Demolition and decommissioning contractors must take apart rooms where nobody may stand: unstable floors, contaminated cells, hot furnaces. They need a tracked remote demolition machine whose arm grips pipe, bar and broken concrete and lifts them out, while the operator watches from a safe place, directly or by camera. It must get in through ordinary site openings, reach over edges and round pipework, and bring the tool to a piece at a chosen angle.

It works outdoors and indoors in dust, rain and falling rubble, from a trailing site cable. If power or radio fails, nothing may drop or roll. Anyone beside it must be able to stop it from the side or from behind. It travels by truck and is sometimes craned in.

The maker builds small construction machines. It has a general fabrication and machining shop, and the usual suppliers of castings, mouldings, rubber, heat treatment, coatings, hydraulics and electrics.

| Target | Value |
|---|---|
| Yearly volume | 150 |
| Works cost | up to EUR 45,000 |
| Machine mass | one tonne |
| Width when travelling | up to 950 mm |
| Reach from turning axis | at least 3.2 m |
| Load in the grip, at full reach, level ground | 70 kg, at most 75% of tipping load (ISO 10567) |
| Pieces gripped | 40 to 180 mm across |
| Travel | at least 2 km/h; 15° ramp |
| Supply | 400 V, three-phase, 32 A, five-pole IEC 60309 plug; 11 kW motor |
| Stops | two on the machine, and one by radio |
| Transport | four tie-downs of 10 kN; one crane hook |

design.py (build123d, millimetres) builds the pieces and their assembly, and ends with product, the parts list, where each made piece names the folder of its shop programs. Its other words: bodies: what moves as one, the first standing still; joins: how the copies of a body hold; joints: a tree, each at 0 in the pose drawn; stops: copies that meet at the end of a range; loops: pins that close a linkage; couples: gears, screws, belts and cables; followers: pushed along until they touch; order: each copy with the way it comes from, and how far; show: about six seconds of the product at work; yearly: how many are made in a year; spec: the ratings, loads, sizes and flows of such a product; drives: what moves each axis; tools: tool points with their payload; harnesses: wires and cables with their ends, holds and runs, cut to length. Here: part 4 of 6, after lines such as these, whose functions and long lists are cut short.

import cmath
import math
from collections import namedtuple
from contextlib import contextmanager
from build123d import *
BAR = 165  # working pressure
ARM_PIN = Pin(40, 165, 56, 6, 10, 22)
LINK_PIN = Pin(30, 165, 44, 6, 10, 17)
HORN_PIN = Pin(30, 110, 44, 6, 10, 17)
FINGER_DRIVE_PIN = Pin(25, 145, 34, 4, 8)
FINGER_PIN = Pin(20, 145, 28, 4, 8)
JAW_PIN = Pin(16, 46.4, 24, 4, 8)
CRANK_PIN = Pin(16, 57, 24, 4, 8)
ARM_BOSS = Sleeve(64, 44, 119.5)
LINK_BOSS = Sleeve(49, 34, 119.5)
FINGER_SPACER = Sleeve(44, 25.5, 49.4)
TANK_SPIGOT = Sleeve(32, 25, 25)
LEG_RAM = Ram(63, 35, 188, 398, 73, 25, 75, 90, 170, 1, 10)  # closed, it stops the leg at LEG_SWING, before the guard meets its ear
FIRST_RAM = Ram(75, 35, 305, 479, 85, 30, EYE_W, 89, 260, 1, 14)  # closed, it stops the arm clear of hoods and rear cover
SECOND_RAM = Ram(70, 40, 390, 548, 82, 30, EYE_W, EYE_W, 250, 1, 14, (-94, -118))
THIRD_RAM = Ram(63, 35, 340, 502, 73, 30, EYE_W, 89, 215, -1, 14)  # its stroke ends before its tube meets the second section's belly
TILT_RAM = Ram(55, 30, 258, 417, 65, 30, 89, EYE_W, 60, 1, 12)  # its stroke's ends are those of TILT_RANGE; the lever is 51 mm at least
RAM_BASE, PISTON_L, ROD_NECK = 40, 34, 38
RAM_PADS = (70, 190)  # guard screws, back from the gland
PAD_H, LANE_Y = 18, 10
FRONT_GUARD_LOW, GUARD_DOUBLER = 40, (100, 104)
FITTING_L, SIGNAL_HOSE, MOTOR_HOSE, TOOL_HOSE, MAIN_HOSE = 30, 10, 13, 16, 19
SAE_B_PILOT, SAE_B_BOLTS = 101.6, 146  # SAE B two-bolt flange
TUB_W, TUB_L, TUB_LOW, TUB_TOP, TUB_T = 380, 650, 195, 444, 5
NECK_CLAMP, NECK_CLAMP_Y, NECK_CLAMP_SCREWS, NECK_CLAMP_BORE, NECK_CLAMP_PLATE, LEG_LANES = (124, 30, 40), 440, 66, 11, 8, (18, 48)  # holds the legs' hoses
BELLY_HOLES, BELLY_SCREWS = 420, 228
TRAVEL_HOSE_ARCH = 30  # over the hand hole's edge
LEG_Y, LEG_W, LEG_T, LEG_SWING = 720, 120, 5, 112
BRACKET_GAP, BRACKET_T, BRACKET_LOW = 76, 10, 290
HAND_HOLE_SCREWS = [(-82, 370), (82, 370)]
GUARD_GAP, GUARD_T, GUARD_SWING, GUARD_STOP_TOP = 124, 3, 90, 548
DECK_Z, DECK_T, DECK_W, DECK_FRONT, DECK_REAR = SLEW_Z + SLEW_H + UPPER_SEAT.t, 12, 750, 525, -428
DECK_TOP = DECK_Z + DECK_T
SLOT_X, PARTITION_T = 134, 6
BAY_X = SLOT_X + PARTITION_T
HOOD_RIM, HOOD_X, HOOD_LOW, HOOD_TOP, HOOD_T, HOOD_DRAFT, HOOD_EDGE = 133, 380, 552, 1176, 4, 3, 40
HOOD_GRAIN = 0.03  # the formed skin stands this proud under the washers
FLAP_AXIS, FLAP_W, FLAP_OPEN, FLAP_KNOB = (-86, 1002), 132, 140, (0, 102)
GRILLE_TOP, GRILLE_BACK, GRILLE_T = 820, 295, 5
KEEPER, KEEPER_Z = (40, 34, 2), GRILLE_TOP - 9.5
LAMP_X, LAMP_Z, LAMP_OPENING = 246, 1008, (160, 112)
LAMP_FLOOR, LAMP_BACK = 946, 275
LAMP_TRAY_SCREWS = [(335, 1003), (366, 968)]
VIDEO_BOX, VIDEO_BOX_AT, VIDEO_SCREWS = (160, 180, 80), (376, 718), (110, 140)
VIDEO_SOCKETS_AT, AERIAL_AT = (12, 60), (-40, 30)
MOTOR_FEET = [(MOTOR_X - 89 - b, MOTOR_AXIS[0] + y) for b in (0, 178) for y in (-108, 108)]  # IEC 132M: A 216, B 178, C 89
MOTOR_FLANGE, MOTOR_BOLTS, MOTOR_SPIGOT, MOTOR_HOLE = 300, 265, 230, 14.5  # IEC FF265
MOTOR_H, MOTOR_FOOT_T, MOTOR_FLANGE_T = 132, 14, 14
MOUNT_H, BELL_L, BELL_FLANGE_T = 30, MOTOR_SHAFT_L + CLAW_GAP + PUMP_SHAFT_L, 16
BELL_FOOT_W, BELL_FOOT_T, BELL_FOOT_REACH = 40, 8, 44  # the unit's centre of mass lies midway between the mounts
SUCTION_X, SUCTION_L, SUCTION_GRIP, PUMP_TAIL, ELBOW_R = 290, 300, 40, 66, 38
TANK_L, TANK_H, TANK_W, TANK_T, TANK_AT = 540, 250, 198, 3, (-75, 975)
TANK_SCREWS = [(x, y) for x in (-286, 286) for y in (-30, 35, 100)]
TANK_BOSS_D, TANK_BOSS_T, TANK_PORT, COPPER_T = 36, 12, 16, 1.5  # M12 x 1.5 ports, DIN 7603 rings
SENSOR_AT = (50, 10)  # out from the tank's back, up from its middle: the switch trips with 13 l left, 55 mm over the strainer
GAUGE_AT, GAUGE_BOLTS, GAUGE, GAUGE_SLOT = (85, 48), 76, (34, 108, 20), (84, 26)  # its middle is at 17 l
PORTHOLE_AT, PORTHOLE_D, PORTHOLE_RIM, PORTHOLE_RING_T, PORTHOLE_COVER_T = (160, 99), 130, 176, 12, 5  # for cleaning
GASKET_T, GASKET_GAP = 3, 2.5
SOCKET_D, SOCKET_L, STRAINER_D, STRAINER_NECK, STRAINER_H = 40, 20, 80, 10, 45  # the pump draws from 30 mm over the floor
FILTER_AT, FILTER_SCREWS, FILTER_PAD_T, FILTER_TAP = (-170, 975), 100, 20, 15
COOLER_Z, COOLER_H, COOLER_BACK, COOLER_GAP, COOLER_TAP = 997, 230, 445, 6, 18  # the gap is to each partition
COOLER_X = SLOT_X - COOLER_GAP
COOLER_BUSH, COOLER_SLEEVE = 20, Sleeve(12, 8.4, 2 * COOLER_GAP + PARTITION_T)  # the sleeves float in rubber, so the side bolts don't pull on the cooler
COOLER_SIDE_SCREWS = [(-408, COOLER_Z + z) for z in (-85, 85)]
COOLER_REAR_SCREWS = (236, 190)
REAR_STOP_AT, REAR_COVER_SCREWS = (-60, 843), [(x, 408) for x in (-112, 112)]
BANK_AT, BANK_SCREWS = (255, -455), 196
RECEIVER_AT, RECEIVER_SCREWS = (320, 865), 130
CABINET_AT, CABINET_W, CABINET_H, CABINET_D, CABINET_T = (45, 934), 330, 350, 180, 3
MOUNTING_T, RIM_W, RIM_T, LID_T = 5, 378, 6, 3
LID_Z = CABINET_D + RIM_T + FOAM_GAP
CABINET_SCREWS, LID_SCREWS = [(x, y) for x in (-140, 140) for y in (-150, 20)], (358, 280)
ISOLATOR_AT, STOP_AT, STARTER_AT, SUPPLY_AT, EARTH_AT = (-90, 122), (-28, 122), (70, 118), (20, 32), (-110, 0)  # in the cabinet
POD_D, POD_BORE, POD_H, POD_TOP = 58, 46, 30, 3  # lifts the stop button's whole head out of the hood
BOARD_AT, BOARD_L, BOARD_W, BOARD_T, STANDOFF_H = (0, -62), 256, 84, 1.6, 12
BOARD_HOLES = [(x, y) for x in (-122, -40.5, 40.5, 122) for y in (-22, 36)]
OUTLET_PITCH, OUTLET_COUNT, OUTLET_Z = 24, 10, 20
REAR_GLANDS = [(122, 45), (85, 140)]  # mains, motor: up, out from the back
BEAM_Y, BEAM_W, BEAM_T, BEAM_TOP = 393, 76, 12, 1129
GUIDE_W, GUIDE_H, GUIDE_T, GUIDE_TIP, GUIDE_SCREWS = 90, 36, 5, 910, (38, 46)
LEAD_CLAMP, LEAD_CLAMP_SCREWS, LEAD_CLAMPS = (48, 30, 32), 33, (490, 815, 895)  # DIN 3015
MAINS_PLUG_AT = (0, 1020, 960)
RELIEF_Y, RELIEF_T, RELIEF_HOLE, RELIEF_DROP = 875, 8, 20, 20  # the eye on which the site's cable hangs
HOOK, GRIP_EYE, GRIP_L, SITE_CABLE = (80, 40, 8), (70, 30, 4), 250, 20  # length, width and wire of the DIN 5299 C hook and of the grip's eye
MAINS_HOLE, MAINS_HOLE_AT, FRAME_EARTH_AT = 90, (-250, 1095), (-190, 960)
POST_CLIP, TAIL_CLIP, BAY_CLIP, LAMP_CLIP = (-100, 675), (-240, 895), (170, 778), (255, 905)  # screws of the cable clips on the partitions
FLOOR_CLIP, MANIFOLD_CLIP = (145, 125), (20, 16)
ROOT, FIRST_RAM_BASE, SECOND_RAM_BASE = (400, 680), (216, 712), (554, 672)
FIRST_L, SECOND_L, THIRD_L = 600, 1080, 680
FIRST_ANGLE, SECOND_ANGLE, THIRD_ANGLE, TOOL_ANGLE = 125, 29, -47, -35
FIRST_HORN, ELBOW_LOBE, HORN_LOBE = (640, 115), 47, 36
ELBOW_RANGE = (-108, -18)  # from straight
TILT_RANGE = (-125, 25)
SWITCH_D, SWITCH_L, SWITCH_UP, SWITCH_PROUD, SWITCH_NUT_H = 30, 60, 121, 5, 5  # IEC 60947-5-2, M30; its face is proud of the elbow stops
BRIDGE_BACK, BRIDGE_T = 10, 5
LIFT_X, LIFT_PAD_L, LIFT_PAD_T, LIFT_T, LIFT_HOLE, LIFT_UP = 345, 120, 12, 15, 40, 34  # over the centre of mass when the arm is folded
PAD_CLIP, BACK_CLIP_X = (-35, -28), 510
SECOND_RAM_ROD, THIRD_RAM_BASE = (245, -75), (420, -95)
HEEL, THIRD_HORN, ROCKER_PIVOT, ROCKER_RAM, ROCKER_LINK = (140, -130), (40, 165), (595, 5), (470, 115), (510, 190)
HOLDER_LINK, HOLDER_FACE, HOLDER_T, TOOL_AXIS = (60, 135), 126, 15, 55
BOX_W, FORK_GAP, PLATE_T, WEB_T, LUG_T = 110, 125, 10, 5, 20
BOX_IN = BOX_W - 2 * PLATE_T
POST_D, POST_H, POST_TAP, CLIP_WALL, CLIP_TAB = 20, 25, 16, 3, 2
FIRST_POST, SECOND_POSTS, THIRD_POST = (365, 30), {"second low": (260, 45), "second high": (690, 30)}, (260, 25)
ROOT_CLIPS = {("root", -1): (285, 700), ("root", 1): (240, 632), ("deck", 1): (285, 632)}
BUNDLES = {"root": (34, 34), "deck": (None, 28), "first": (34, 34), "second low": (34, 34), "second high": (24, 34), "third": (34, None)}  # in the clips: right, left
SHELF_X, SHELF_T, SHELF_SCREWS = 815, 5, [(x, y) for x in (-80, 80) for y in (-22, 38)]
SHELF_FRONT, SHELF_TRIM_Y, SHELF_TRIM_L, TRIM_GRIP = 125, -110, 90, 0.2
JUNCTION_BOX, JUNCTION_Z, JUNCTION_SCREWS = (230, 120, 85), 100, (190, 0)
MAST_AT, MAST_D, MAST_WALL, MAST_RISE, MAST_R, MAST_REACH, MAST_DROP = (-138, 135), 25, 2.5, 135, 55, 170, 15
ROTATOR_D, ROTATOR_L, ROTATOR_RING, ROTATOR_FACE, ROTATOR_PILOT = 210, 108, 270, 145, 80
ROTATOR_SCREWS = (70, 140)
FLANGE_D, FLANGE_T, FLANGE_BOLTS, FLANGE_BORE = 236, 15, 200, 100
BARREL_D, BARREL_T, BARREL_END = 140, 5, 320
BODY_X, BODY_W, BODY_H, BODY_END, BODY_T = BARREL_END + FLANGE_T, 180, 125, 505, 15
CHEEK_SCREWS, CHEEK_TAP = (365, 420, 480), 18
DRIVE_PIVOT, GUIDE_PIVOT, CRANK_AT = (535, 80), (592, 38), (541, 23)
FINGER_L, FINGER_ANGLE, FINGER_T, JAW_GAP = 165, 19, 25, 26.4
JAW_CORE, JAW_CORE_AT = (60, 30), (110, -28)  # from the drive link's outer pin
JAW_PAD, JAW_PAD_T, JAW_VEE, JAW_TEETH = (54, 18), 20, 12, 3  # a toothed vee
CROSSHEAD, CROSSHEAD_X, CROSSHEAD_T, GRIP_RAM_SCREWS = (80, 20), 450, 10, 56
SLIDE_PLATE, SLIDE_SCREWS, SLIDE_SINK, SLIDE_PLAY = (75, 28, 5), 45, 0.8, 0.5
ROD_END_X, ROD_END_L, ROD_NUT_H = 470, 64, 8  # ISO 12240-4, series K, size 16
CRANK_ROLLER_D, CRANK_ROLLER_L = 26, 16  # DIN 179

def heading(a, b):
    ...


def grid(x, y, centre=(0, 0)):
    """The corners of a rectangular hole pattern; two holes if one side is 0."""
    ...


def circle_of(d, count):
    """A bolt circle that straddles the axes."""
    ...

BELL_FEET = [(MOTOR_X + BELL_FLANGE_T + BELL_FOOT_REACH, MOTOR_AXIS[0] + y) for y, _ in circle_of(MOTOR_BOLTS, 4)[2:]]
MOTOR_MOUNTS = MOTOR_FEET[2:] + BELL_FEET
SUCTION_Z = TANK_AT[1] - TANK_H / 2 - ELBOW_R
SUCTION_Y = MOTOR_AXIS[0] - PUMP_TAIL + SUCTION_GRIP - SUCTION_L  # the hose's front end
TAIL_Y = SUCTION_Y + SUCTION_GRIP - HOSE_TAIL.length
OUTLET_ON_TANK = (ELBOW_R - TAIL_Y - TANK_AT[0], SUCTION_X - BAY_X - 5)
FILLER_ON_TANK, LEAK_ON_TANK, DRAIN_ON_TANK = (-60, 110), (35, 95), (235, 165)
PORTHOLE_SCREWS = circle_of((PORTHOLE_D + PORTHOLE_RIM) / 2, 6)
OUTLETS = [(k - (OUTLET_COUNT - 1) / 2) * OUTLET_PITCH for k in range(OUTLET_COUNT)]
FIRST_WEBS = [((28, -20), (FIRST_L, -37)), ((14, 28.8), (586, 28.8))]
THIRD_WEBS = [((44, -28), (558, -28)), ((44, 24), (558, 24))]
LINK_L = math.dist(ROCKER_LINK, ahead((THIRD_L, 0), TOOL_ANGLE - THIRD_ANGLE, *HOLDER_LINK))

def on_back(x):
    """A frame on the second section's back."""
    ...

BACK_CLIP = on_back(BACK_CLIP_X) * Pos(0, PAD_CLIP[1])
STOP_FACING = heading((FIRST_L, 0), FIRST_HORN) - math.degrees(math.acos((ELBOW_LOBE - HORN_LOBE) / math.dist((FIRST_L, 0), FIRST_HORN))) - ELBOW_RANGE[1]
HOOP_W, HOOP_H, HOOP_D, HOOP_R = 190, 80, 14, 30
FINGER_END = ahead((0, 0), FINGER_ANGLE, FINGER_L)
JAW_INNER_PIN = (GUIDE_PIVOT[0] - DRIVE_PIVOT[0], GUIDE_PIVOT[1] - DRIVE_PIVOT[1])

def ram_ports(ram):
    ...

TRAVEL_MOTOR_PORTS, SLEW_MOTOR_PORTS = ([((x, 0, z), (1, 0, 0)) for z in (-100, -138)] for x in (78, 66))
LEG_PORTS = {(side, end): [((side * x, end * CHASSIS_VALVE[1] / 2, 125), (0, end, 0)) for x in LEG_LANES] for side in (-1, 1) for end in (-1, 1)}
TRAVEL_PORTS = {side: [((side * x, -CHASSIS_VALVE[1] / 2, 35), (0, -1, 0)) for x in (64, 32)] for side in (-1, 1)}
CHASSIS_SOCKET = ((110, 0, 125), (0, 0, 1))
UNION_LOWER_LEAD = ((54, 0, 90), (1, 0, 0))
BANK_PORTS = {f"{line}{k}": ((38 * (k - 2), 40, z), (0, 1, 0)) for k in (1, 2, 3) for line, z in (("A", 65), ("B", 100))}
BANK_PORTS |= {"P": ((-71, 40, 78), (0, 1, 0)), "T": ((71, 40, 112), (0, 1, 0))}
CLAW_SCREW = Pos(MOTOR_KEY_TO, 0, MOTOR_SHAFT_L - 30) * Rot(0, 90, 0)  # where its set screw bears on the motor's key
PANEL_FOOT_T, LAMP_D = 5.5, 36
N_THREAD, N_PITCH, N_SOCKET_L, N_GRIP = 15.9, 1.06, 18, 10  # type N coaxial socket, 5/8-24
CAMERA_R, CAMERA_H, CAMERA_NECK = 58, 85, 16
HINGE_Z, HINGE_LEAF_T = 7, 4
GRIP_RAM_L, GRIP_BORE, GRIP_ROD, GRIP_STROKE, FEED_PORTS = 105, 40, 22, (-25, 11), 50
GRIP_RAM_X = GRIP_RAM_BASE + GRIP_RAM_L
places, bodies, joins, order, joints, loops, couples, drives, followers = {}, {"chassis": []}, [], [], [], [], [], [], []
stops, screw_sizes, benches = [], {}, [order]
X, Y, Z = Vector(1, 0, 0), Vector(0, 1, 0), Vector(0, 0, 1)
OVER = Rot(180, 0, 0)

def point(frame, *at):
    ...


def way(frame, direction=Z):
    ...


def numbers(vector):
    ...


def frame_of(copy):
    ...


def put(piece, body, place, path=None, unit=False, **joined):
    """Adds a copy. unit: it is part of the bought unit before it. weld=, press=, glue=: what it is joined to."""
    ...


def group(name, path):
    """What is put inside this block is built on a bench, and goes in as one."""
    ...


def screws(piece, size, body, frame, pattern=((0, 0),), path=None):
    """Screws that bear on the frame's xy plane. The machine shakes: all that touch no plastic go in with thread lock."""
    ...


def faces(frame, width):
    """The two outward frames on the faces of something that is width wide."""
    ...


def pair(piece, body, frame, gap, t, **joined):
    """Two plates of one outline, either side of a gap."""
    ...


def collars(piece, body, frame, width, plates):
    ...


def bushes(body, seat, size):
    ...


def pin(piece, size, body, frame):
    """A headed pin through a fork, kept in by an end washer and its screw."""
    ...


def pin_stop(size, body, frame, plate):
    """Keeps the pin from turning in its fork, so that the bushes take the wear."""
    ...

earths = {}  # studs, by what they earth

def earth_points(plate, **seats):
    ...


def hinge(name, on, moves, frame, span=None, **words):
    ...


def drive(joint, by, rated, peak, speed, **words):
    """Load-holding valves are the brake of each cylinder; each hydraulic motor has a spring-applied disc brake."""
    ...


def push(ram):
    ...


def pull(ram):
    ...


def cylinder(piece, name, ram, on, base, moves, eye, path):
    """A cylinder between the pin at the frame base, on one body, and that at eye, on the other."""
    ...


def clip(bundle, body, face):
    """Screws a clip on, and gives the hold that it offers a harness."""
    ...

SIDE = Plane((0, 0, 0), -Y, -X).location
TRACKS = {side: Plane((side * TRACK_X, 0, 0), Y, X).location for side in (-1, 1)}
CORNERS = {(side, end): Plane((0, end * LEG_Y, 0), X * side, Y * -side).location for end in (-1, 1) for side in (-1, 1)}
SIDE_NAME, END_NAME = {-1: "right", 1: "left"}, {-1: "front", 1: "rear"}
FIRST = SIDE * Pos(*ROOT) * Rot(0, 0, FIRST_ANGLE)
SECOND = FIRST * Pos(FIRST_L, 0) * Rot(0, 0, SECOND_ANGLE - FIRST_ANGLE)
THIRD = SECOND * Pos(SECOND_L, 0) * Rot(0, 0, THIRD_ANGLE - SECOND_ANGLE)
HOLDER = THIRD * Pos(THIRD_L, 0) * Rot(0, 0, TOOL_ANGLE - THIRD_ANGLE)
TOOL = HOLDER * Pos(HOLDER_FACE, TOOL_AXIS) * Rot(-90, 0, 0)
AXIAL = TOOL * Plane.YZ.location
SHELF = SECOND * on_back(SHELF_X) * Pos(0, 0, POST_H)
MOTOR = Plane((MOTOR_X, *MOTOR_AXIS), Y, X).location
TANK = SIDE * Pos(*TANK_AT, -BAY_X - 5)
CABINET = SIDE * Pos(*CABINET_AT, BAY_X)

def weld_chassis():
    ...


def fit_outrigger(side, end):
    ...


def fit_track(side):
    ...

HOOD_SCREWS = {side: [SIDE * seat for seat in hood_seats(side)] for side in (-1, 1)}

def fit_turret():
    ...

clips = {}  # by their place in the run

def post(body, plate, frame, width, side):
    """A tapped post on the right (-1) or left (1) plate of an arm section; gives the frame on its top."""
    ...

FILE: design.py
def box_section(body, frame, side_piece, web_piece, webs, bosses, closed=False):
    """The first or third section: two side plates, two webs, and bosses right through. closed: the webs are welded to the bosses too."""
    plates = [None, put(side_piece, body, frame * Pos(0, 0, -BOX_W / 2))]
    inner = [put(piece, body, frame * Pos(*at), -X * 150, weld=plates[1]) for piece, at, _ in bosses]
    seams = [plates[1], *inner] if closed else [plates[1]]
    for a, b in webs:
        middle = (Vector(a) + Vector(b)) / 2
        inner.append(put(web_piece, body, frame * Pos(middle) * Rot(0, 0, heading(a, b)) * Rot(-90, 0, 0), -X * 150, weld=seams))
    plates[0] = put(side_piece, body, frame * Pos(0, 0, BOX_IN / 2), -X * 60, weld=inner)
    return plates, list(zip(inner, [size for *_, size in bosses]))


def fit_first_section():
    body = "first section"
    plates, seats = box_section(body, FIRST, "First section side", "First section web", FIRST_WEBS, [("Arm boss", (0, 0), ARM_BOSS), ("Arm boss", (FIRST_L, 0), ARM_BOSS)], closed=True)
    posts = {side: post(body, plates, FIRST * Pos(*FIRST_POST), BOX_W, side) for side in (-1, 1)}
    pin_stop(HORN_PIN, body, FIRST * Pos(*FIRST_HORN), plates[1])
    for seat in seats:
        bushes(body, *seat)
    clips.update({("first", side): clip(BUNDLES["first"][side > 0], body, face) for side, face in posts.items()})
    hinge(body, "turret", body, FIRST, (30 - FIRST_ANGLE, 140 - FIRST_ANGLE), after={"second section": 55, "third section": 70})
    ram = cylinder("First cylinder", "first", FIRST_RAM, "turret", SIDE * Pos(*FIRST_RAM_BASE), body, FIRST * Pos(*FIRST_HORN), way(FIRST, Y) * 200)
    pin("Horn pin", HORN_PIN, body, FIRST * Pos(*FIRST_HORN))
    drive(body, ram, min(pull(FIRST_RAM) * 0.119, push(FIRST_RAM) * 0.086), pull(FIRST_RAM) * 0.186, 20)


def fit_second_section():
    body, bent = "second section", SECOND_ANGLE - FIRST_ANGLE
    with group(body, way(SECOND, X) * 300):
        plates = [None, put("Second section side", body, SECOND * Pos(0, 0, -FORK_GAP / 2 - PLATE_T))]
        back = put("Second section back", body, SECOND, -X * 150, weld=plates[1])
        belly = put("Second section belly", body, SECOND, -X * 150, weld=[plates[1], back])
        plates[0] = put("Second section side", body, SECOND * Pos(0, 0, FORK_GAP / 2), -X * 60, weld=[back, belly])
        pads = [put("Elbow stop", body, SECOND * Pos(0, 0, z), way(SECOND, Y) * 80, weld=[back, plate]) for z, plate in zip((FORK_GAP / 2 - LUG_T, -FORK_GAP / 2), plates)]
        for size, frame in ((ARM_PIN, SECOND), (ARM_PIN, THIRD), (LINK_PIN, SECOND * Pos(*SECOND_RAM_ROD)), (LINK_PIN, SECOND * Pos(*THIRD_RAM_BASE))):
            rings = collars("Arm collar" if size == ARM_PIN else "Link collar", body, frame, FORK_GAP + 2 * PLATE_T, plates)
            pin_stop(size, body, frame, rings[1])
        seat = SECOND * Rot(0, 0, STOP_FACING) * Pos(ELBOW_LOBE + BRIDGE_BACK, SWITCH_UP) * Rot(0, 90, 0)
        put("Switch bridge", body, seat, way(seat, Y) * 80, weld=pads)
        lift = SECOND * on_back(LIFT_X)
        pad = put("Lifting pad", body, lift, way(lift) * 40, weld=[back, *plates])
        put("Lifting eye", body, lift * Pos(0, 0, LIFT_PAD_T) * Rot(90, 0, 0), way(lift) * 40, weld=pad)
        for at in SHELF_SCREWS:
            put("Clip post", body, SHELF * Pos(*at, -POST_H), way(SHELF) * 40, weld=back)
        posts = {(name, side): post(body, plates, SECOND * Pos(*at), FORK_GAP + 2 * PLATE_T, side) for name, at in SECOND_POSTS.items() for side in (-1, 1)}
        clips.update({(name, side): clip(BUNDLES[name][side > 0], body, face) for (name, side), face in posts.items()})
        clips.update({("back", k): clip(5, body, face) for k, face in enumerate((lift * Pos(*PAD_CLIP, LIFT_PAD_T), SECOND * BACK_CLIP), 1)})
        put("Elbow switch", body, seat * Pos(0, 0, -BRIDGE_BACK - SWITCH_PROUD), way(seat) * -SWITCH_L)
        for face in (seat * Pos(0, 0, BRIDGE_T), seat * OVER):
            put("Switch nut", body, face, way(face) * 50)
    pin("Arm pin", ARM_PIN, body, SECOND)
    hinge(body, "first section", body, SECOND, [angle - bent for angle in ELBOW_RANGE])  # its cylinder stands on the turret: with the first section lowered, the stroke's end stops the folding sooner
    stops.append({"joint": body, "at": ELBOW_RANGE[1] - bent, "between": [pads[1], "First section side-1"]})


def fit_third_section():
    body, bent = "third section", THIRD_ANGLE - SECOND_ANGLE
    ram = cylinder("Third cylinder", "third", THIRD_RAM, "second section", SECOND * Pos(*THIRD_RAM_BASE), body, THIRD * Pos(*HEEL), way(SECOND, (1, -0.3, 0)) * 500)
    pin("Link pin", LINK_PIN, "second section", SECOND * Pos(*THIRD_RAM_BASE))
    with group(body, way(SECOND, X) * 400):
        bosses = [("Arm boss", (0, 0), ARM_BOSS), ("Arm boss", (THIRD_L, 0), ARM_BOSS), ("Link boss", ROCKER_PIVOT, LINK_BOSS)]
        plates, seats = box_section(body, THIRD, "Third section side", "Arm web", THIRD_WEBS, bosses)
        face = post(body, plates, THIRD * Pos(*THIRD_POST) * Rot(0, 0, 180), BOX_W, -1)
        for at in (HEEL, THIRD_HORN):
            pin_stop(HORN_PIN, body, THIRD * Pos(*at), plates[1])
        for seat in seats:
            bushes(body, *seat)
        clips["third", -1] = clip(BUNDLES["third"][0], body, face)
    pin("Arm pin", ARM_PIN, "second section", THIRD)
    pin("Horn pin", HORN_PIN, body, THIRD * Pos(*HEEL))
    fit_guard("Lower cylinder guard", "third barrel", ram[0], THIRD_RAM, OVER)
    hinge(body, "second section", body, THIRD, (-100 - bent, 23 - bent))
    drive(body, ram, push(THIRD_RAM) * 0.07, push(THIRD_RAM) * 0.19, 30)


def fit_arm():
    body = "second section"
    for (name, side), at in ROOT_CLIPS.items():
        face = faces(SIDE * Pos(*at), FORK_GAP + 2 * LUG_T)[side > 0]
        clips[name, side] = clip(BUNDLES[name][side > 0], "turret", face * Rot(0, 0, 180 * (name == "deck")))
    with group("arm", Z * 700):
        fit_first_section()
        fit_second_section()
    pin("Arm pin", ARM_PIN, "turret", SIDE * Pos(*ROOT))
    pin("Link pin", LINK_PIN, "turret", SIDE * Pos(*FIRST_RAM_BASE))
    ram = cylinder("Second cylinder", "second", SECOND_RAM, "turret", SIDE * Pos(*SECOND_RAM_BASE), body, SECOND * Pos(*SECOND_RAM_ROD), -Y * 300)
    pin("Link pin", LINK_PIN, "turret", SIDE * Pos(*SECOND_RAM_BASE))
    pin("Link pin", LINK_PIN, body, SECOND * Pos(*SECOND_RAM_ROD))
    fit_guard("Front cylinder guard", "second barrel", ram[0], SECOND_RAM, OVER, doubled=True)
    drive(body, ram, push(SECOND_RAM) * 0.127, push(SECOND_RAM) * 0.25, 20, **{"with": "first section"})
    fit_camera(body, SHELF)
    fit_third_section()


def fit_guard(piece, body, barrel, ram, turn, doubled=False):
    frame = frame_of(barrel) * turn
    top = frame * Pos(0, ram.tube / 2 + PAD_H + GUARD_T) * Rot(-90, 0, 0)
    if doubled:
        with group(piece.lower(), way(top) * 110):
            put("Guard doubler", body, top * Pos(FRONT_GUARD_LOW + GUARD_DOUBLER[0] / 2, 0), way(top) * 20, weld=put(piece, body, frame))
    else:
        put(piece, body, frame, way(top) * 110)
    screws("Cover screw, thread lock", ("ISO7380", 8, 12), body, top, [(ram.closed - ROD_NECK - back, 0) for back in RAM_PADS])


def fit_camera(body, shelf):
    up, mast = way(shelf), shelf * Pos(MAST_AT[0], -MAST_AT[1], -6) * Rot(0, 0, -90)
    camera = mast * Pos(MAST_REACH, 0, MAST_RISE - MAST_DROP)
    with group("camera", up * 100):
        plate = put("Camera shelf", body, shelf)
        tube = put("Camera mast", body, mast, up * 50, weld=plate)
        for mouth in (mast, camera):
            put("Mast grommet", body, mouth, up * -20, press=tube)
        put("Shelf trim", body, shelf * Pos(SHELF_FRONT, SHELF_TRIM_Y, SHELF_T / 2), way(shelf, X) * 20, press=plate)
        put("Junction box", body, shelf * Pos(0, -JUNCTION_Z, SHELF_T), up * 100)
        screws("Cap screw M6x14", ("ISO4762", 6, 14), body, shelf * Pos(0, -JUNCTION_Z) * OVER, grid(*JUNCTION_SCREWS))
        put("Camera housing", body, camera, up * -60)
        put("Camera dome", body, camera * Pos(0, 0, -CAMERA_H), unit=True)
        screws("Camera set screw", ("ISO4026", 6, 8), body, camera * Pos(MAST_D / 2 + 8, 0, CAMERA_NECK / 2) * Rot(0, 90, 0))
    screws("Cap screw M6x14", ("ISO4762", 6, 14), body, shelf * Pos(0, 0, SHELF_T), SHELF_SCREWS)


def fit_wrist():
    body, forward = "tool holder", way(AXIAL)
    with group(body, forward * 200):
        plate = put("Holder plate", body, AXIAL * Pos(0, 0, -HOLDER_T))
        cheeks = pair("Holder cheek", body, HOLDER, FORK_GAP, LUG_T, weld=plate)
        pin_stop(ARM_PIN, body, HOLDER, cheeks[1])
        pin_stop(LINK_PIN, body, HOLDER * Pos(*HOLDER_LINK), cheeks[1])
        put("Valve hoop", body, AXIAL * Pos(-HOOP_W / 2, 128, -HOLDER_T / 2) * Rot(-90, 0, 0), way(TOOL) * 40, weld=plate)
        rotator = put("Rotator", body, AXIAL, forward * 60), put("Rotator flange", "gripper", AXIAL, unit=True)
        put("Rotator valve", body, AXIAL, unit=True)
        screws("Bolt M16x40", ("ISO4017", 16, 40), body, AXIAL * Pos(0, 0, -HOLDER_T) * OVER, grid(*ROTATOR_SCREWS))
    pin("Arm pin", ARM_PIN, body, HOLDER)
    bent = TOOL_ANGLE - THIRD_ANGLE
    hinge("tool tilt", "third section", body, HOLDER, [angle - bent for angle in TILT_RANGE])
    hinge("rotator", body, "gripper", AXIAL * Pos(0, 0, ROTATOR_L))
    drive("rotator", rotator, 400, 500, 60)
    knuckle, lug = THIRD * Pos(*ROCKER_LINK), HOLDER * Pos(*HOLDER_LINK)
    link = Plane(knuckle.position, lug.position - knuckle.position, -X).location
    with group("tilt link", way(THIRD, (-0.5, 0.9, 0)) * 200):
        near = put("Tilt link", "tilt link", link * Pos(0, 0, -BOX_W / 2))
        bosses = [put("Link boss", "tilt link", link * Pos(x, 0), -X * 60, weld=near) for x in (0, LINK_L)]
        put("Tilt link", "tilt link", link * Pos(0, 0, BOX_IN / 2), -X * 60, weld=bosses)
        for boss in bosses:
            bushes("tilt link", boss, LINK_BOSS)
    pin("Link pin", LINK_PIN, body, lug)
    ram = cylinder("Tilt cylinder", "tilt", TILT_RAM, "third section", THIRD * Pos(*THIRD_HORN), "rocker", THIRD * Pos(*ROCKER_RAM), way(THIRD, (-0.6, 0.8, 0)) * 250)
    put("Rocker", "rocker", THIRD * Pos(0, 0, FORK_GAP / 2), -X * 80)
    with group("left rocker", X * 80):
        rocker = put("Rocker", "rocker", THIRD * Pos(0, 0, -FORK_GAP / 2 - LUG_T))
        for at in (ROCKER_PIVOT, ROCKER_RAM, ROCKER_LINK):
            pin_stop(LINK_PIN, "rocker", THIRD * Pos(*at), rocker)
    for at in (ROCKER_PIVOT, ROCKER_RAM, ROCKER_LINK):
        pin("Link pin", LINK_PIN, "rocker", THIRD * Pos(*at))
    pin("Horn pin", HORN_PIN, "third section", THIRD * Pos(*THIRD_HORN))
    fit_guard("Tilt cylinder guard", "tilt barrel", ram[0], TILT_RAM, Pos())
    hinge("rocker", "third section", "rocker", THIRD * Pos(*ROCKER_PIVOT))
    hinge("tilt link", "rocker", "tilt link", knuckle)
    loops.append({"between": ["tilt link", body], "at": numbers(lug.position), "axis": numbers(-X)})
    drive("tool tilt", ram, pull(TILT_RAM) * 0.051, pull(TILT_RAM) * 0.121, 45)


def fit_gripper():
    body, forward, up = "gripper", way(AXIAL), way(TOOL)
    front, eye = AXIAL * Pos(0, 0, GRIP_RAM_X), TOOL * Pos(ROD_END_X, 0)
    ram = put("Grip cylinder", body, front, forward * 60), put("Grip cylinder rod", "crosshead", front, unit=True)
    screws("Cap screw M8x120", ("ISO4762", 8, 120), body, front, grid(GRIP_RAM_SCREWS, GRIP_RAM_SCREWS))
    put("Rod lock nut", "crosshead", AXIAL * Pos(0, 0, ROD_END_X - ROD_END_L - ROD_NUT_H), forward * 50)
    put("Rod end", "crosshead", eye, forward * 50)
    with group("gripper body", forward * 360):
        flange = put("Gripper flange", body, AXIAL * Pos(0, 0, ROTATOR_FACE))
        barrel = put("Gripper barrel", body, AXIAL * Pos(0, 0, ROTATOR_FACE + FLANGE_T), forward * 40, weld=flange)
        bulkhead = put("Gripper bulkhead", body, AXIAL * Pos(0, 0, BARREL_END), forward * 40, weld=barrel)
        pair("Gripper wall", body, TOOL * Rot(90, 0, 0), BODY_W - 2 * BODY_T, BODY_T, weld=bulkhead)
    for bolt in circle_of(FLANGE_BOLTS, 8):
        screws("Bolt M10x35", ("ISO4017", 10, 35), body, AXIAL * Pos(*bolt, ROTATOR_FACE + FLANGE_T), path=[forward * 45, way(AXIAL, bolt)])
    with group("crosshead", forward * 120):  # it runs between the walls, and the rod end leaves the rod unbent
        flank = BODY_W / 2 - BODY_T - SLIDE_PLAY - SLIDE_PLATE[2]
        sides = [frame * Pos(CROSSHEAD_X, flank) for frame in (TOOL, TOOL * OVER)]
        lower = put("Crosshead plate", "crosshead", TOOL * Pos(0, 0, -JAW_GAP / 2 - CROSSHEAD_T))
        blocks = [put("Crosshead block", "crosshead", side * Pos(0, -CROSSHEAD[1] / 2), up * 40, weld=lower) for side in sides]
        put("Crosshead plate", "crosshead", TOOL * Pos(0, 0, JAW_GAP / 2), up * 40, weld=blocks)
        for face in (side * Rot(-90, 0, 0) for side in sides):
            put("Slide plate", "crosshead", face, way(face) * 20)
            screws("Slide screw, thread lock", ("ISO10642", 6, 16), "crosshead", face * Pos(0, 0, SLIDE_PLATE[2] - SLIDE_SINK), grid(SLIDE_SCREWS, 0))
    pin("Jaw pin", JAW_PIN, "crosshead", eye)
    joints.append({"name": "grip", "type": "slide", "on": body, "moves": "crosshead", "at": numbers(front.position), "axis": numbers(forward), "range": list(GRIP_STROKE)})
    drive("grip", ram, math.pi / 4 * (GRIP_BORE**2 - GRIP_ROD**2) * BAR / 10, math.pi / 4 * GRIP_BORE**2 * BAR / 10, 30)
    for name, frame in (("left", TOOL), ("right", TOOL * OVER)):
        fit_finger(name, frame)
    for k, face in enumerate(faces(TOOL, BODY_H), 1):
        with group(f"cheek {k}", way(face) * 40):
            cheek = put("Gripper cheek", body, face)
            for y in (-48, 48):
                put("Cheek rib", body, face * Pos(0, y + PLATE_T / 2, PLATE_T) * Rot(90, 0, 0), way(face) * 30, weld=cheek)
        screws("Cheek screw", ("ISO7380", 8, 20), body, face * Pos(0, 0, PLATE_T), [at for x in CHEEK_SCREWS for at in grid(0, BODY_W - BODY_T, (x, 0))])
    for piece, size, (x, y) in (("Finger drive pin", FINGER_DRIVE_PIN, DRIVE_PIVOT), ("Finger pin", FINGER_PIN, GUIDE_PIVOT)):
        for side in (-1, 1):
            pin(piece, size, body, TOOL * Pos(x, side * y) * OVER)


def fit_finger(name, frame):
    """A parallelogram: the drive link's crank runs in the crosshead, and the guide link keeps the jaw parallel."""
    forward, jaw = way(frame, X), name + " jaw"
    for piece, bush, spacer, pivot in (("Finger drive link", "Drive link bush", "Finger spacer", DRIVE_PIVOT), ("Finger guide link", "Guide link bush", "Guide spacer", GUIDE_PIVOT)):
        body, root = f"{name} {piece[7:]}", frame * Pos(*pivot) * Rot(0, 0, FINGER_ANGLE)
        with group(body, forward * 150 if pivot == DRIVE_PIVOT else way(frame) * 100):
            link = put(piece, body, root)
            for liner, x in ((bush, 0), ("Finger bush", FINGER_L)):
                put(liner, body, root * Pos(x, 0), way(frame) * 50, press=link)
        if pivot == DRIVE_PIVOT:
            for k, face in enumerate(faces(frame * Pos(*CRANK_AT), FINGER_T), 1):
                with group(f"{name} crank roller {k}", way(face) * 60):
                    roller = put("Crank roller", body, face)
                    put("Crank roller bush", body, face * Pos(0, 0, CRANK_ROLLER_L / 2), way(face) * 30, press=roller)
            pin("Crank pin", CRANK_PIN, body, frame * Pos(*CRANK_AT))
            loops.append({"between": ["crosshead", body], "type": "slot", "at": numbers(point(frame, *CRANK_AT)), "axis": numbers(way(frame)), "along": numbers(way(frame, Y))})
        for face in faces(root, BODY_H - FINGER_SPACER.length):
            put(spacer, "gripper", face, way(face) * 60)
        hinge(body, "gripper", body, root)
    knuckle = frame * Pos(*DRIVE_PIVOT) * Pos(*FINGER_END)
    with group(jaw, forward * 150):
        core = put("Jaw core", jaw, knuckle * Pos(*JAW_CORE_AT))
        sides = pair("Jaw side", jaw, knuckle, JAW_GAP, PLATE_T, weld=core)
        bed = knuckle * Pos(JAW_CORE_AT[0] + 2, JAW_CORE_AT[1] - JAW_CORE[1] / 2) * Rot(0, 0, 180)
        for z, plate in zip((JAW_PIN.grip / 2 - JAW_PAD_T, -JAW_PIN.grip / 2), sides):
            put("Jaw pad", jaw, bed * Pos(0, 0, z), way(frame, Y) * -20, weld=[core, plate])
    for at in ((0, 0), JAW_INNER_PIN):
        pin("Jaw pin", JAW_PIN, jaw, knuckle * Pos(*at) * (OVER if name == "left" else Pos()))
    hinge(jaw, name + " drive link", jaw, knuckle)
    loops.append({"between": [name + " guide link", jaw], "at": numbers(point(knuckle, *JAW_INNER_PIN)), "axis": numbers(way(frame))})


def fit_hydraulics():
    body, pump = "turret", MOTOR * Pos(0, 0, BELL_L)
    for x, y in MOTOR_MOUNTS:
        put("Motor mount", body, Pos(x, y, DECK_TOP), Z * 40)
    with group("power unit", [Z * 3, Y * 500]):
        motor = put("Electric motor", body, MOTOR), put("Motor rotor", "pump drive", MOTOR, unit=True)
        put("Pump coupling", "pump drive", MOTOR, X * 80)
        screws("Coupling set screw, thread lock", ("ISO4026", 8, 16), "pump drive", MOTOR * CLAW_SCREW * Pos(0, 0, 16))
        put("Bell housing", body, MOTOR, X * 150)
        for x, y in BELL_FEET:
            put("Bell foot", body, Pos(x - BELL_FOOT_REACH, y, DECK_TOP + MOUNT_H), Z * -60)
        for x, y in circle_of(MOTOR_BOLTS, 4):
            screws("Cap screw M12x55", ("ISO4762", 12, 55), body, MOTOR * Pos(x, y, BELL_FLANGE_T + BELL_FOOT_T * (y < 0)))
            put("Motor flange nut", body, MOTOR * Pos(x, y, -MOTOR_FLANGE_T) * OVER, [X * -28, way(MOTOR, (x, y, 0)) / 2])
        unit = put("Piston pump", body, pump, X * 60)
        put("Pump shaft", "pump drive", pump, unit=True)
        screws("Cap screw M12x30", ("ISO4762", 12, 30), body, pump * Pos(0, 0, 14), grid(0, SAE_B_BOLTS))
    screws("Cap screw M10x25", ("ISO4762", 10, 25), body, Pos(0, 0, DECK_TOP + MOUNT_H + MOTOR_FOOT_T), MOTOR_FEET[2:])
    screws("Bolt M10x20, thread lock", ("ISO4017", 10, 20), body, Pos(0, 0, DECK_TOP + MOUNT_H + BELL_FOOT_T), BELL_FEET)
    hinge("pump drive", body, "pump drive", MOTOR)
    drive("pump drive", motor, 72, 160, 8700, brake=False)
    hose = put("Suction hose", body, Pos(SUCTION_X, SUCTION_Y, SUCTION_Z) * Rot(-90, 0, 0), Y * -50, press=unit)  # pushed over the beads of both tails, and clamped behind them
    for z in (SUCTION_L - SUCTION_GRIP / 2, SUCTION_GRIP / 2):
        put("Hose clamp", body, frame_of(hose) * Pos(0, 0, z - 4.5), Y * -(z + 10), clamp=hose)
    with group("tank", [Y * -(SUCTION_GRIP + 2), X * 300]):
        shell = put("Tank shell", body, TANK)
        ends = [put(piece, body, TANK * Pos(x, 0) * Rot(0, 90, 0), Y * -math.copysign(40, x), weld=shell) for piece, x in (("Tank front", TANK_L / 2 - 12), ("Tank rear", 6 - TANK_L / 2))]
        outlet = Pos(SUCTION_X, TAIL_Y, SUCTION_Z)
        elbow = put("Suction elbow", body, outlet, Z * -40, weld=shell)
        put("Hose tail", body, outlet * Rot(-90, 0, 0), Y * 40, weld=elbow, press=hose)
        filler = TANK * Pos(FILLER_ON_TANK[0], TANK_H / 2 - TANK_T + TANK_SPIGOT.length / 2, -FILLER_ON_TANK[1]) * Rot(-90, 0, 0)
        neck = put("Tank spigot", body, filler, Z * 40, weld=shell)
        sump = TANK * Pos(OUTLET_ON_TANK[0], TANK_T - TANK_H / 2, -OUTLET_ON_TANK[1]) * Rot(-90, 0, 0)
        porthole = TANK * Pos(PORTHOLE_AT[0], TANK_H / 2, -PORTHOLE_AT[1]) * Rot(-90, 0, 0)
        gauge = TANK * Pos(*GAUGE_AT, -TANK_W) * OVER
        put("Suction socket", body, sump, -X * 200, weld=shell)
        put("Tank cover ring", body, porthole, Z * 40, weld=shell)
        for at in grid(0, GAUGE_BOLTS):
            put("Tank boss", body, gauge * Pos(*at, -TANK_T - TANK_BOSS_T), -X * 220, weld=shell)
        with group("tank back", -X * 40):
            back = put("Tank back", body, TANK, weld=[shell, *ends])
            put("Filter pad", body, SIDE * Pos(*FILTER_AT, -BAY_X - 5 - FILTER_PAD_T), X * 40, weld=back)
        ports = {"Oil sensor": (ends[0], TANK * Pos(TANK_L / 2 - 6, SENSOR_AT[1], -SENSOR_AT[0]) * Rot(0, 90, 0)),
                 "Drain plug": (shell, TANK * Pos(DRAIN_ON_TANK[0], -TANK_H / 2, -DRAIN_ON_TANK[1]) * Rot(90, 0, 0)),
                 "Leak oil elbow": (shell, TANK * Pos(LEAK_ON_TANK[0], -TANK_H / 2, -LEAK_ON_TANK[1]) * Rot(90, 0, 0))}
        for wall, face in ports.values():
            put("Tank boss", body, face, way(face) * 30, weld=wall)
        for piece, (_, face) in ports.items():
            put("Copper ring", body, face * Pos(0, 0, TANK_BOSS_T), way(face) * 20)
            put(piece, body, face * Pos(0, 0, TANK_BOSS_T + COPPER_T), way(face) * 90)
        put("Level gauge", body, gauge, X * 30)
        for at in grid(0, GAUGE_BOLTS):
            put("Gauge bolt", body, gauge * Pos(*at, GAUGE[2]), X * 50)
        put("Suction strainer", body, sump * Pos(0, 0, SOCKET_L), [Z * 20, X * (PORTHOLE_AT[1] - OUTLET_ON_TANK[1]), Z * TANK_H])
        put("Tank gasket", body, porthole * Pos(0, 0, PORTHOLE_RING_T), Z * 30)
        put("Tank cover", body, porthole * Pos(0, 0, PORTHOLE_RING_T + GASKET_GAP), Z * 30)
        screws("Bolt M6x16, thread lock", ("ISO4017", 6, 16), body, porthole * Pos(0, 0, PORTHOLE_RING_T + GASKET_GAP + PORTHOLE_COVER_T), PORTHOLE_SCREWS)
    screws("Bolt M6x12", ("ISO4017", 6, 12), body, TANK * OVER, [(x, -y) for x, y in TANK_SCREWS], X * 300)
    put("Filler cap", body, filler * Pos(0, 0, TANK_SPIGOT.length / 2 - 16), Z * 40, clamp=neck)
    head = SIDE * Pos(*FILTER_AT, -BAY_X)
    put("Return filter", body, head, [-X * 180, Y * 150])
    screws("Cap screw M8x25", ("ISO4762", 8, 25), body, head * Pos(0, 0, 10), grid(0, FILTER_SCREWS))
    put("Oil cooler", body, Pos(0, COOLER_BACK, COOLER_Z), Y * 200)
    for side in (-1, 1):
        for x, z in COOLER_SIDE_SCREWS:
            flank = Plane((side * COOLER_X, -x, z), Y, X * side).location
            bush = put("Cooler bush", body, flank * Pos(0, 0, COOLER_GAP + PARTITION_T), X * side * 30, press=SIDE_NAME[side].title() + " partition-1")
            put("Cooler sleeve", body, flank, X * side * 30, press=bush)
            put("Cooler washer", body, flank * Pos(0, 0, COOLER_SLEEVE.length), X * side * 30)
            screws("Bolt M8x35, thread lock", ("ISO4017", 8, 35), body, flank * Pos(0, 0, COOLER_SLEEVE.length + 2))
        bank = Pos(side * BANK_AT[0], BANK_AT[1], DECK_TOP)
        put("Valve bank", body, bank, Z * 400)
        screws("Cap screw M8x20", ("ISO4762", 8, 20), body, bank * Pos(0, 0, 10), grid(BANK_SCREWS, 0))


BOARD = CABINET * Pos(*BOARD_AT, STANDOFF_H)


def power_gland(piece, wall):
    put(piece, "turret", wall, [way(wall) * 14, Z * 60])
    put("Gland nut", "turret", wall * Pos(0, 0, -3) * OVER, way(wall) * -15)

def fit_electrics():
    body, out, back = "turret", -X, CABINET * Pos(0, 0, CABINET_T)
    with group("cabinet", out * 300):
        shell = put("Cabinet body", body, CABINET)
        floor = CABINET * Pos(0, 5 - CABINET_H / 2) * Rot(90, 0, 0)
        put("Mounting plate", body, back, out * 200, weld=shell)
        walls = [shell, put("Cabinet roof", body, CABINET * Pos(0, CABINET_H / 2) * Rot(90, 0, 0), Z * 30, weld=shell), put("Cabinet floor", body, floor, Z * -30, weld=shell)]
        put("Cabinet rim", body, CABINET * Pos(0, 0, CABINET_D), out * 30, weld=walls)
        earth_points(shell, mains=back * Pos(*EARTH_AT), inside=CABINET * Pos(CABINET_W / 2 - CABINET_T, -60, 140) * Rot(0, -90, 0),
                     motor=CABINET * Pos(CABINET_T - CABINET_W / 2, 0, REAR_GLANDS[1][1]) * Rot(0, 90, 0),
                     outside=CABINET * Pos(-CABINET_W / 2, FRAME_EARTH_AT[1] - CABINET_AT[1], 60) * Rot(0, -90, 0))
        for hole in BOARD_HOLES:
            put("Board standoff", body, CABINET * Pos(*BOARD_AT) * Pos(*hole), out * -20, press=shell)
        for x in OUTLETS:
            put("Signal gland", body, floor * Pos(x, OUTLET_Z, 5), Z * -30)
        clips["floor"] = clip(15, body, floor * Pos(*FLOOR_CLIP, 5))
        for piece, at in zip(("Mains gland", "Motor gland"), REAR_GLANDS):
            power_gland(piece, CABINET * Pos(-CABINET_W / 2, *at) * Rot(0, -90, 0))
        for piece, at, pitch in (("Main switch", ISOLATOR_AT, 76), ("Motor starter", STARTER_AT, 76), ("Power supply", SUPPLY_AT, 60)):
            put(piece, body, back * Pos(*at, MOUNTING_T), out * 200)
            screws("Cap screw M4x10", ("ISO4762", 4, 10), body, back * Pos(*at, MOUNTING_T + PANEL_FOOT_T), grid(0, pitch))
        put("Control board", body, BOARD, out * 200)
        screws("Cap screw M3x8", ("ISO4762", 3, 8), body, BOARD * Pos(0, 0, BOARD_T), BOARD_HOLES)
    screws("Cabinet screw", ("ISO7380", 6, 10), body, back, CABINET_SCREWS)
    put("Mains grommet", body, SIDE * Pos(*MAINS_HOLE_AT, SLOT_X + PARTITION_T / 2), out * 30)
    for name, bundle, face in (("post", 13, SIDE * Pos(*POST_CLIP, BAY_X) * Rot(0, 0, 150)), ("tail", 13, SIDE * Pos(*TAIL_CLIP, SLOT_X) * Rot(0, 180, 0)),
                               ("bay", 13, SIDE * Pos(*BAY_CLIP, -BAY_X) * OVER),
                               ("left riser", 6, SIDE * Pos(*LAMP_CLIP, -BAY_X) * OVER * Rot(0, 0, -90)), ("right riser", 6, SIDE * Pos(*LAMP_CLIP, BAY_X) * Rot(0, 0, -90))):
        clips[name] = clip(bundle, body, face)
    receiver = SIDE * Pos(*RECEIVER_AT, BAY_X)
    put("Radio receiver", body, receiver, out * 300)
    screws("Clip screw", ("ISO4762", 6, 12), body, receiver * Pos(0, 0, 6), grid(RECEIVER_SCREWS, 0))
    for side, name in SIDE_NAME.items():
        tray = SIDE * Pos(0, 0, -side * LAMP_X)
        lamp = tray * Pos(LAMP_BACK + 2, LAMP_Z) * Rot(0, 90, 0)
        with group(name + " lamp", -Y * 200):
            put("Lamp tray", body, tray)
            put("Work lamp", body, lamp, -Y * 160)
            put("Lamp lens", body, lamp * Pos(0, 0, LAMP_D), unit=True)
            screws("Panel screw, thread lock", ("ISO7380", 6, 8), body, lamp * Pos(0, 0, -2) * OVER, grid(140, 0))
        for x, z in LAMP_TRAY_SCREWS:
            screws("Panel screw, thread lock", ("ISO7380", 6, 8), body, Plane((side * (BAY_X + 2), -x, z), Y, X * side).location)
    put("Video aerial", body, frame_of("Video box-1") * Pos(*AERIAL_AT, N_GRIP - N_SOCKET_L), [X * 30, Y * 90, -X * 100])
    rear = Plane((0, COOLER_BACK + 3, 0), -X, Y).location
    with group("rear cover", [Y * 210, Z * 100]):
        button = rear * Pos(-REAR_STOP_AT[0], REAR_STOP_AT[1])
        put("Rear cover", body, SIDE)
        put("Rear stop button", body, button, Y * 60)
        put("Stop button nut", body, button * Pos(0, 0, -3) * OVER, Y * -60)
    screws("Cover screw, thread lock", ("ISO7380", 8, 12), body, rear, grid(*COOLER_REAR_SCREWS, (0, COOLER_Z)))
    screws("Bolt M8x12, thread lock", ("ISO4017", 8, 12), body, Pos(0, 0, DECK_Z - 3) * Rot(0, 180, 0), REAR_COVER_SCREWS)
    relief = SIDE * Pos(-RELIEF_Y, BEAM_TOP - RELIEF_DROP)
    with group("cable guide", Z * 80):
        eye = put("Relief eye", body, relief, Z * -40, weld=put("Cable guide", body, Pos(0, 0, BEAM_TOP)))
    screws("Guide screw, thread lock", ("ISO4762", 10, 16), body, Pos(0, BEAM_Y, BEAM_TOP + GUIDE_T), grid(*GUIDE_SCREWS))
    for k, y in enumerate(LEAD_CLAMPS, 1):
        seat = Pos(0, y, BEAM_TOP + GUIDE_T)
        clips["mains", k] = {"by": put("Lead clamp", body, seat, Z * 50), "at": numbers(point(seat, 0, 0, LEAD_CLAMP[2] / 2)), "along": numbers(Y)}
        screws("Cap screw M6x40", ("ISO4762", 6, 40), body, seat * Pos(0, 0, LEAD_CLAMP[2]), grid(LEAD_CLAMP_SCREWS, 0))
    put("Mains plug", body, Pos(*MAINS_PLUG_AT), Y * 100)
    hung = relief * Pos(0, (HOOK[2] - RELIEF_HOLE) / 2 + 0.7) * Rot(0, 90, 0)
    hook = put("Snap hook", body, hung, Z * -40, linked=eye)
    put("Cable grip", body, hung * Pos(0, 1.5 * HOOK[2] - HOOK[0] + GRIP_EYE[2] / 2) * Rot(0, 90, 0), Z * -40, linked=hook)


def fit_video_box():
    face = SIDE * Pos(*VIDEO_BOX_AT, DECK_W / 2)
    put("Video box", "turret", face * Pos(0, 0, GRILLE_T), -X * 50)
    screws("Cap screw M6x14", ("ISO4762", 6, 14), "turret", face * OVER, grid(*VIDEO_SCREWS))


def close_covers():
    body, lid = "turret", CABINET * Pos(0, 0, LID_Z)
    with group("cabinet lid", -X * 100):
        sheet = put("Cabinet lid", body, lid)
        for at in grid(*LID_SCREWS):
            put("Lid spacer", body, lid * Pos(*at) * OVER, X * 20, weld=sheet)
        put("Button pod", body, lid * Pos(*STOP_AT, LID_T), -X * 40, weld=sheet)
        earth_points(sheet, lid=lid * Pos(90, -60) * OVER)
        put("Lid gasket", body, lid * OVER, X * 30, glue=sheet)
        put("Switch gasket", body, lid * Pos(*ISOLATOR_AT) * OVER, X * 30, glue=sheet)
        put("Stop button", body, lid * Pos(*STOP_AT, LID_T + POD_H), -X * 60)
        put("Stop button nut", body, lid * Pos(*STOP_AT, LID_T + POD_H - POD_TOP) * OVER, X * 60)
    screws("Cap screw M6x14", ("ISO4762", 6, 14), body, lid * Pos(0, 0, LID_T), grid(*LID_SCREWS))
    axis = SIDE * Pos(*FLAP_AXIS, HOOD_X + HINGE_Z)
    flap = axis * Rot(FLAP_OPEN, 0, 0)
    with group("right hood", -X * 300):
        put("Right hood", body, SIDE)
        with group("flap", -X * 60):
            leaves = put("Flap hinge", body, axis), put("Flap hinge leaf", "flap", flap, unit=True)
            put("Panel flap", "flap", flap * Pos(0, 0, 0.5 - HINGE_Z), way(flap) * -30)
            screws("Flap screw", ("ISO7380", 4, 6), "flap", flap * Pos(0, 24, 0.5 - HINGE_Z) * OVER, grid(40, 0))
            put("Flap knob", "flap", flap * Pos(*FLAP_KNOB, 2.5 - HINGE_Z), way(flap) * 30)
            screws("Flap screw", ("ISO7380", 4, 6), "flap", flap * Pos(*FLAP_KNOB, 0.5 - HINGE_Z) * OVER)
        screws("Hinge screw", ("ISO7380", 4, 8), body, axis * Pos(0, -24, -HINGE_Z - HOOD_T) * OVER, grid(40, 0))
    hinge("panel flap", body, "flap", axis * Plane.YZ.location, (-FLAP_OPEN, 0), holds_by=list(leaves))
    put("Left hood", body, SIDE, X * 300)
    for seat in HOOD_SCREWS[-1] + HOOD_SCREWS[1]:
        seat *= Pos(0, 0, HOOD_GRAIN)
        put("Hood washer", body, seat, way(seat) * 15)
        screws("Hood screw, nylon patch", ("ISO7380", 8, 12), body, seat * Pos(0, 0, 2))
    for side in SIDE_NAME:
        face = Plane((side * LAMP_X, -DECK_FRONT - GRILLE_T, KEEPER_Z), X, -Y).location
        put("Hood keeper", body, face, -Y * 20)
        screws("Panel screw, thread lock", ("ISO7380", 6, 8), body, face * Pos(0, 0, KEEPER[2]))
    for end in (-1, 1):
        face = Plane((0, end * (LEG_Y + BRACKET_GAP / 2 + BRACKET_T), 0), X * -end, Y * end).location
        put("Bracket cover", "chassis", face, Y * end * 60)
        screws("Bolt M8x12, thread lock", ("ISO4017", 8, 12), "chassis", face * Pos(0, 0, 2), HAND_HOLE_SCREWS)
        belly = Pos(0, end * BELLY_HOLES / 2, TUB_LOW) * OVER
        put("Belly cover", "chassis", belly, Z * -40)
        screws("Panel screw, thread lock", ("ISO7380", 6, 8), "chassis", belly * Pos(0, 0, 2), grid(BELLY_SCREWS, 0))


weld_chassis()
for track_side in TRACKS:
    fit_track(track_side)
for corner in CORNERS:
    fit_outrigger(*corner)
fit_turret()
fit_arm()
fit_wrist()
fit_gripper()
fit_video_box()
fit_hydraulics()
fit_electrics()
close_covers()


# ---------------------------------------------------------------- cables and hoses

BUS = ["GND", "CANH", "CANL"]
OUTLET_NETS = {"rear stop": ["STOP_A1", "STOP_A2", "STOP_B1", "STOP_B2"],
               "fan": ["FAN+", "FAN-"], "oil sensor": ["AUX+", "LEVEL", "HOT"], "slip ring": ["VALVE+", *BUS], "left valves": ["VALVE+", *BUS], "left lamp": ["LAMP+", "LAMP-"],
               "right valves": ["VALVE+", *BUS], "video": ["AUX+", *BUS, "VALVE+"], "right lamp": ["LAMP+", "LAMP-"], "radio": ["AUX+", *BUS, "STOP_A2", "STOP_A3", "STOP_B2", "STOP_B3"]}
BOARD_SOCKETS = {"J1": (-28, 31, ["+24V", "GND"]), "J2": (-54, 32, ["AUX+", "STOP_A1", "GND", "STOP_B1"]), "J3": (108, 32, ["VALVE+", "RUN-"]),
                 **{f"J{k}": (x, 8 - BOARD_W / 2, nets) for k, (x, nets) in enumerate(zip(OUTLETS, OUTLET_NETS.values()), 4)}}

# Supply: 3 x 400 V, 32 A from the plug to the main switch; from there to the soft starter and the
#   motor (21 A), and to the power supply, which gives the board 24 V, 12.5 A.
# Rails on the board: VALVE+ 5 A (through both stop relays), AUX+ 3 A, LAMP+ 4 A, FAN+ 4 A, logic 5 V 0.5 A.
# Drivers: the CAN driver of the right bank works cylinders 1 and 3 and the tilt; that of the left bank
#   cylinder 2, the tool and the slew; that of the chassis valve, through the slip ring, tracks and legs.
#   The rotator's selector and the camera hang on the junction box, which the video box feeds.
#   The video box transmits from an aerial of its own.
# Inputs: oil level and temperature, the radio (CAN), both stop channels and the contacts of both stop relays.
# Elbow: its switch opens 4 degrees before the stops meet, or when its lead breaks, and the junction box
#   reports it by CAN. The board then shuts the spool sides that extend cylinders 1 and 2; both can still
#   retract. Behind that, the banks' port reliefs and the holding valves let a cylinder yield at 180 bar.
# Stop: two channels, A from plus and B from ground, each through the panel's button, the rear button and
#   the radio to a relay of its own. Either relay drops the line contactor and the valves' rail. The spools
#   then centre; load-holding valves hold the cylinders, and spring-applied brakes tracks, slew and rotator.
# Earth: from the switch to a stud in the cabinet; from studs of their own to the motor, the lid and the turret's frame.
# Oil: tank, pump, manifold, then both banks and, through the rotary union, the chassis valve; back by
#   manifold, cooler and filter. The highest load signal reaches the pump through the manifold's shuttles,
#   and the pump's case drains straight into the tank.

harnesses = []
CORES = {"GND": ("blue", 1.5), "CANH": ("white", 0.05), "CANL": ("black", 0.05), "VALVE+": ("brown", 1), "AUX+": ("red", 1), "FAN+": ("brown", 2.5), "FAN-": ("blue", 2.5),
         "LAMP+": ("brown", 1.5), "LAMP-": ("blue", 1.5), "LEVEL": ("white", 0.01), "HOT": ("black", 0.01), "ELBOW": ("black", 0.01),
         "STOP_A1": ("brown", 0.02), "STOP_A2": ("grey", 0.02), "STOP_A3": ("pink", 0.02), "STOP_B1": ("white", 0.02), "STOP_B2": ("violet", 0.02), "STOP_B3": ("orange", 0.02),
         "L1": ("brown", 21), "L2": ("black", 21), "L3": ("grey", 21), "U": ("brown", 21), "V": ("black", 21), "W": ("grey", 21), "PE": ("green-yellow", 0)}  # colour, amps
PHASES = ["L1", "L2", "L3"]
HOSES = {10: (5, 45), 12: (6, 50), 13: (6, 50), 14: (8, 55), 16: (10, 65), 19: (12, 90)}  # by outside size: bore, least bend radius


def end(copy, port, by, frame=None, row=None, **words):
    """An end at a port, which is a place and a way out in the copy's own frame or in the one given."""
    (at, out), frame = port, frame or frame_of(copy)
    at = Vector(at) + Vector(out).normalized() * FITTING_L * (by == "fitting")
    return {"on": copy, "by": by, "at": numbers(point(frame, *at)), "out": numbers(way(frame, out)), **({"row": numbers(way(frame, row))} if row else {}), **words}


def union(copy, port):
    return end(copy, port, "fitting")


def terminals(copy, at, out, row, pitch):
    return end(copy, (at, out), "ferrule", CABINET, row, pitch=pitch)


def eyelet(name, out):
    stud = frame_of(earths[name])
    return {"on": earths[name], "by": "ring M6", "at": numbers(point(stud, 0, 0, 4)), "out": numbers(out), "row": numbers(way(stud))}


def socket(reference):
    return {"board": "Control board-1", "ref": reference, "fitted_in_place": True, "keyed": "coding pins"}


def gland(copy):
    return {"by": copy, "at": numbers(point(frame_of(copy), 0, 0, 8)), "along": numbers(way(frame_of(copy)))}


def hose(d, start="a", stop="b"):
    bore, radius = HOSES[d]
    return {"kind": f"black hydraulic hose {d} mm, compact wire braid ISO 11237 R17, DN{bore}, 210 bar, least bend radius {radius}", "d": d, "from": start, "to": stop}


def cable(kind, nets, start="a", stop="b"):
    return {"kind": kind, "from": start, "to": stop, "cores": [[net, str(k), str(k), *CORES[net]] for k, net in enumerate(nets, 1)]}


def lead(name, after, a, b, route, holds=None, cover=None, **content):
    """A harness of one run. route: its free lengths, points and holds from a to b."""
    run = ["a", *route, "b"]
    harnesses.append({"name": name, "after": after, "ends": {"a": a, "b": b}, "holds": holds or {}, "runs": [{"via": run, "cover": cover} if cover else run], **content})


def bank_port(side, port):
    return union(f"Valve bank-{1 + (side > 0)}", BANK_PORTS[port])


def pipe_chassis():
    valve, after = "Chassis valve-1", "Guard pin-4"
    for k, (side, fore) in enumerate(CORNERS, 1):
        ports = sorted((union(f"Leg cylinder-{k}", port) for port in ram_ports(LEG_RAM)), key=lambda port: -abs(port["at"][1]))
        routes = ((590, (24, 570, 330), (55, 660, 345), (100, 702, 395), (140, 718, 450), (200, 728, 484)), (610, (42, 570, 340), (44, 660, 380), (75, 700, 430), (125, 704, 475), (200, 700, 490)))
        for line, start, port, lane, (length, *points) in zip("AB", LEG_PORTS[side, fore], ports, LEG_LANES, routes):
            route = [336, "clamp", length, *([side * x, fore * y, z] for x, y, z in points)]
            clamp = f"Leg hose clamp-{1 + (fore > 0)}"
            hold = {"by": clamp, "at": numbers(point(frame_of(clamp), side * lane, 0, NECK_CLAMP[2] / 2)), "along": numbers(Y)}
            lead(f"{END_NAME[fore]} {SIDE_NAME[side]} leg {line}", after, union(valve, start), port, route, {"clamp": hold}, "sleeve", cables=[hose(LEG_RAM.hose)])
    for k, side in enumerate(TRACKS, 1):
        for line, start, port in zip("AB", TRAVEL_PORTS[side], TRAVEL_MOTOR_PORTS):
            a, b = union(valve, start), union(f"Travel motor-{k}", port)
            arch = (Vector(a["at"]) + Vector(b["at"])) / 2 + Z * TRAVEL_HOSE_ARCH
            lead(f"{SIDE_NAME[side]} track {line}", after, a, b, [288, numbers(arch)], cables=[hose(MOTOR_HOSE)])
    lead("slip ring to chassis valve", "Rotary union-1", end("Rotary union-1", UNION_LOWER_LEAD, "lead"), end(valve, CHASSIS_SOCKET, "M12 4"), [100],
         cables=[cable("4x0.5 twisted-pair cable", OUTLET_NETS["slip ring"])])
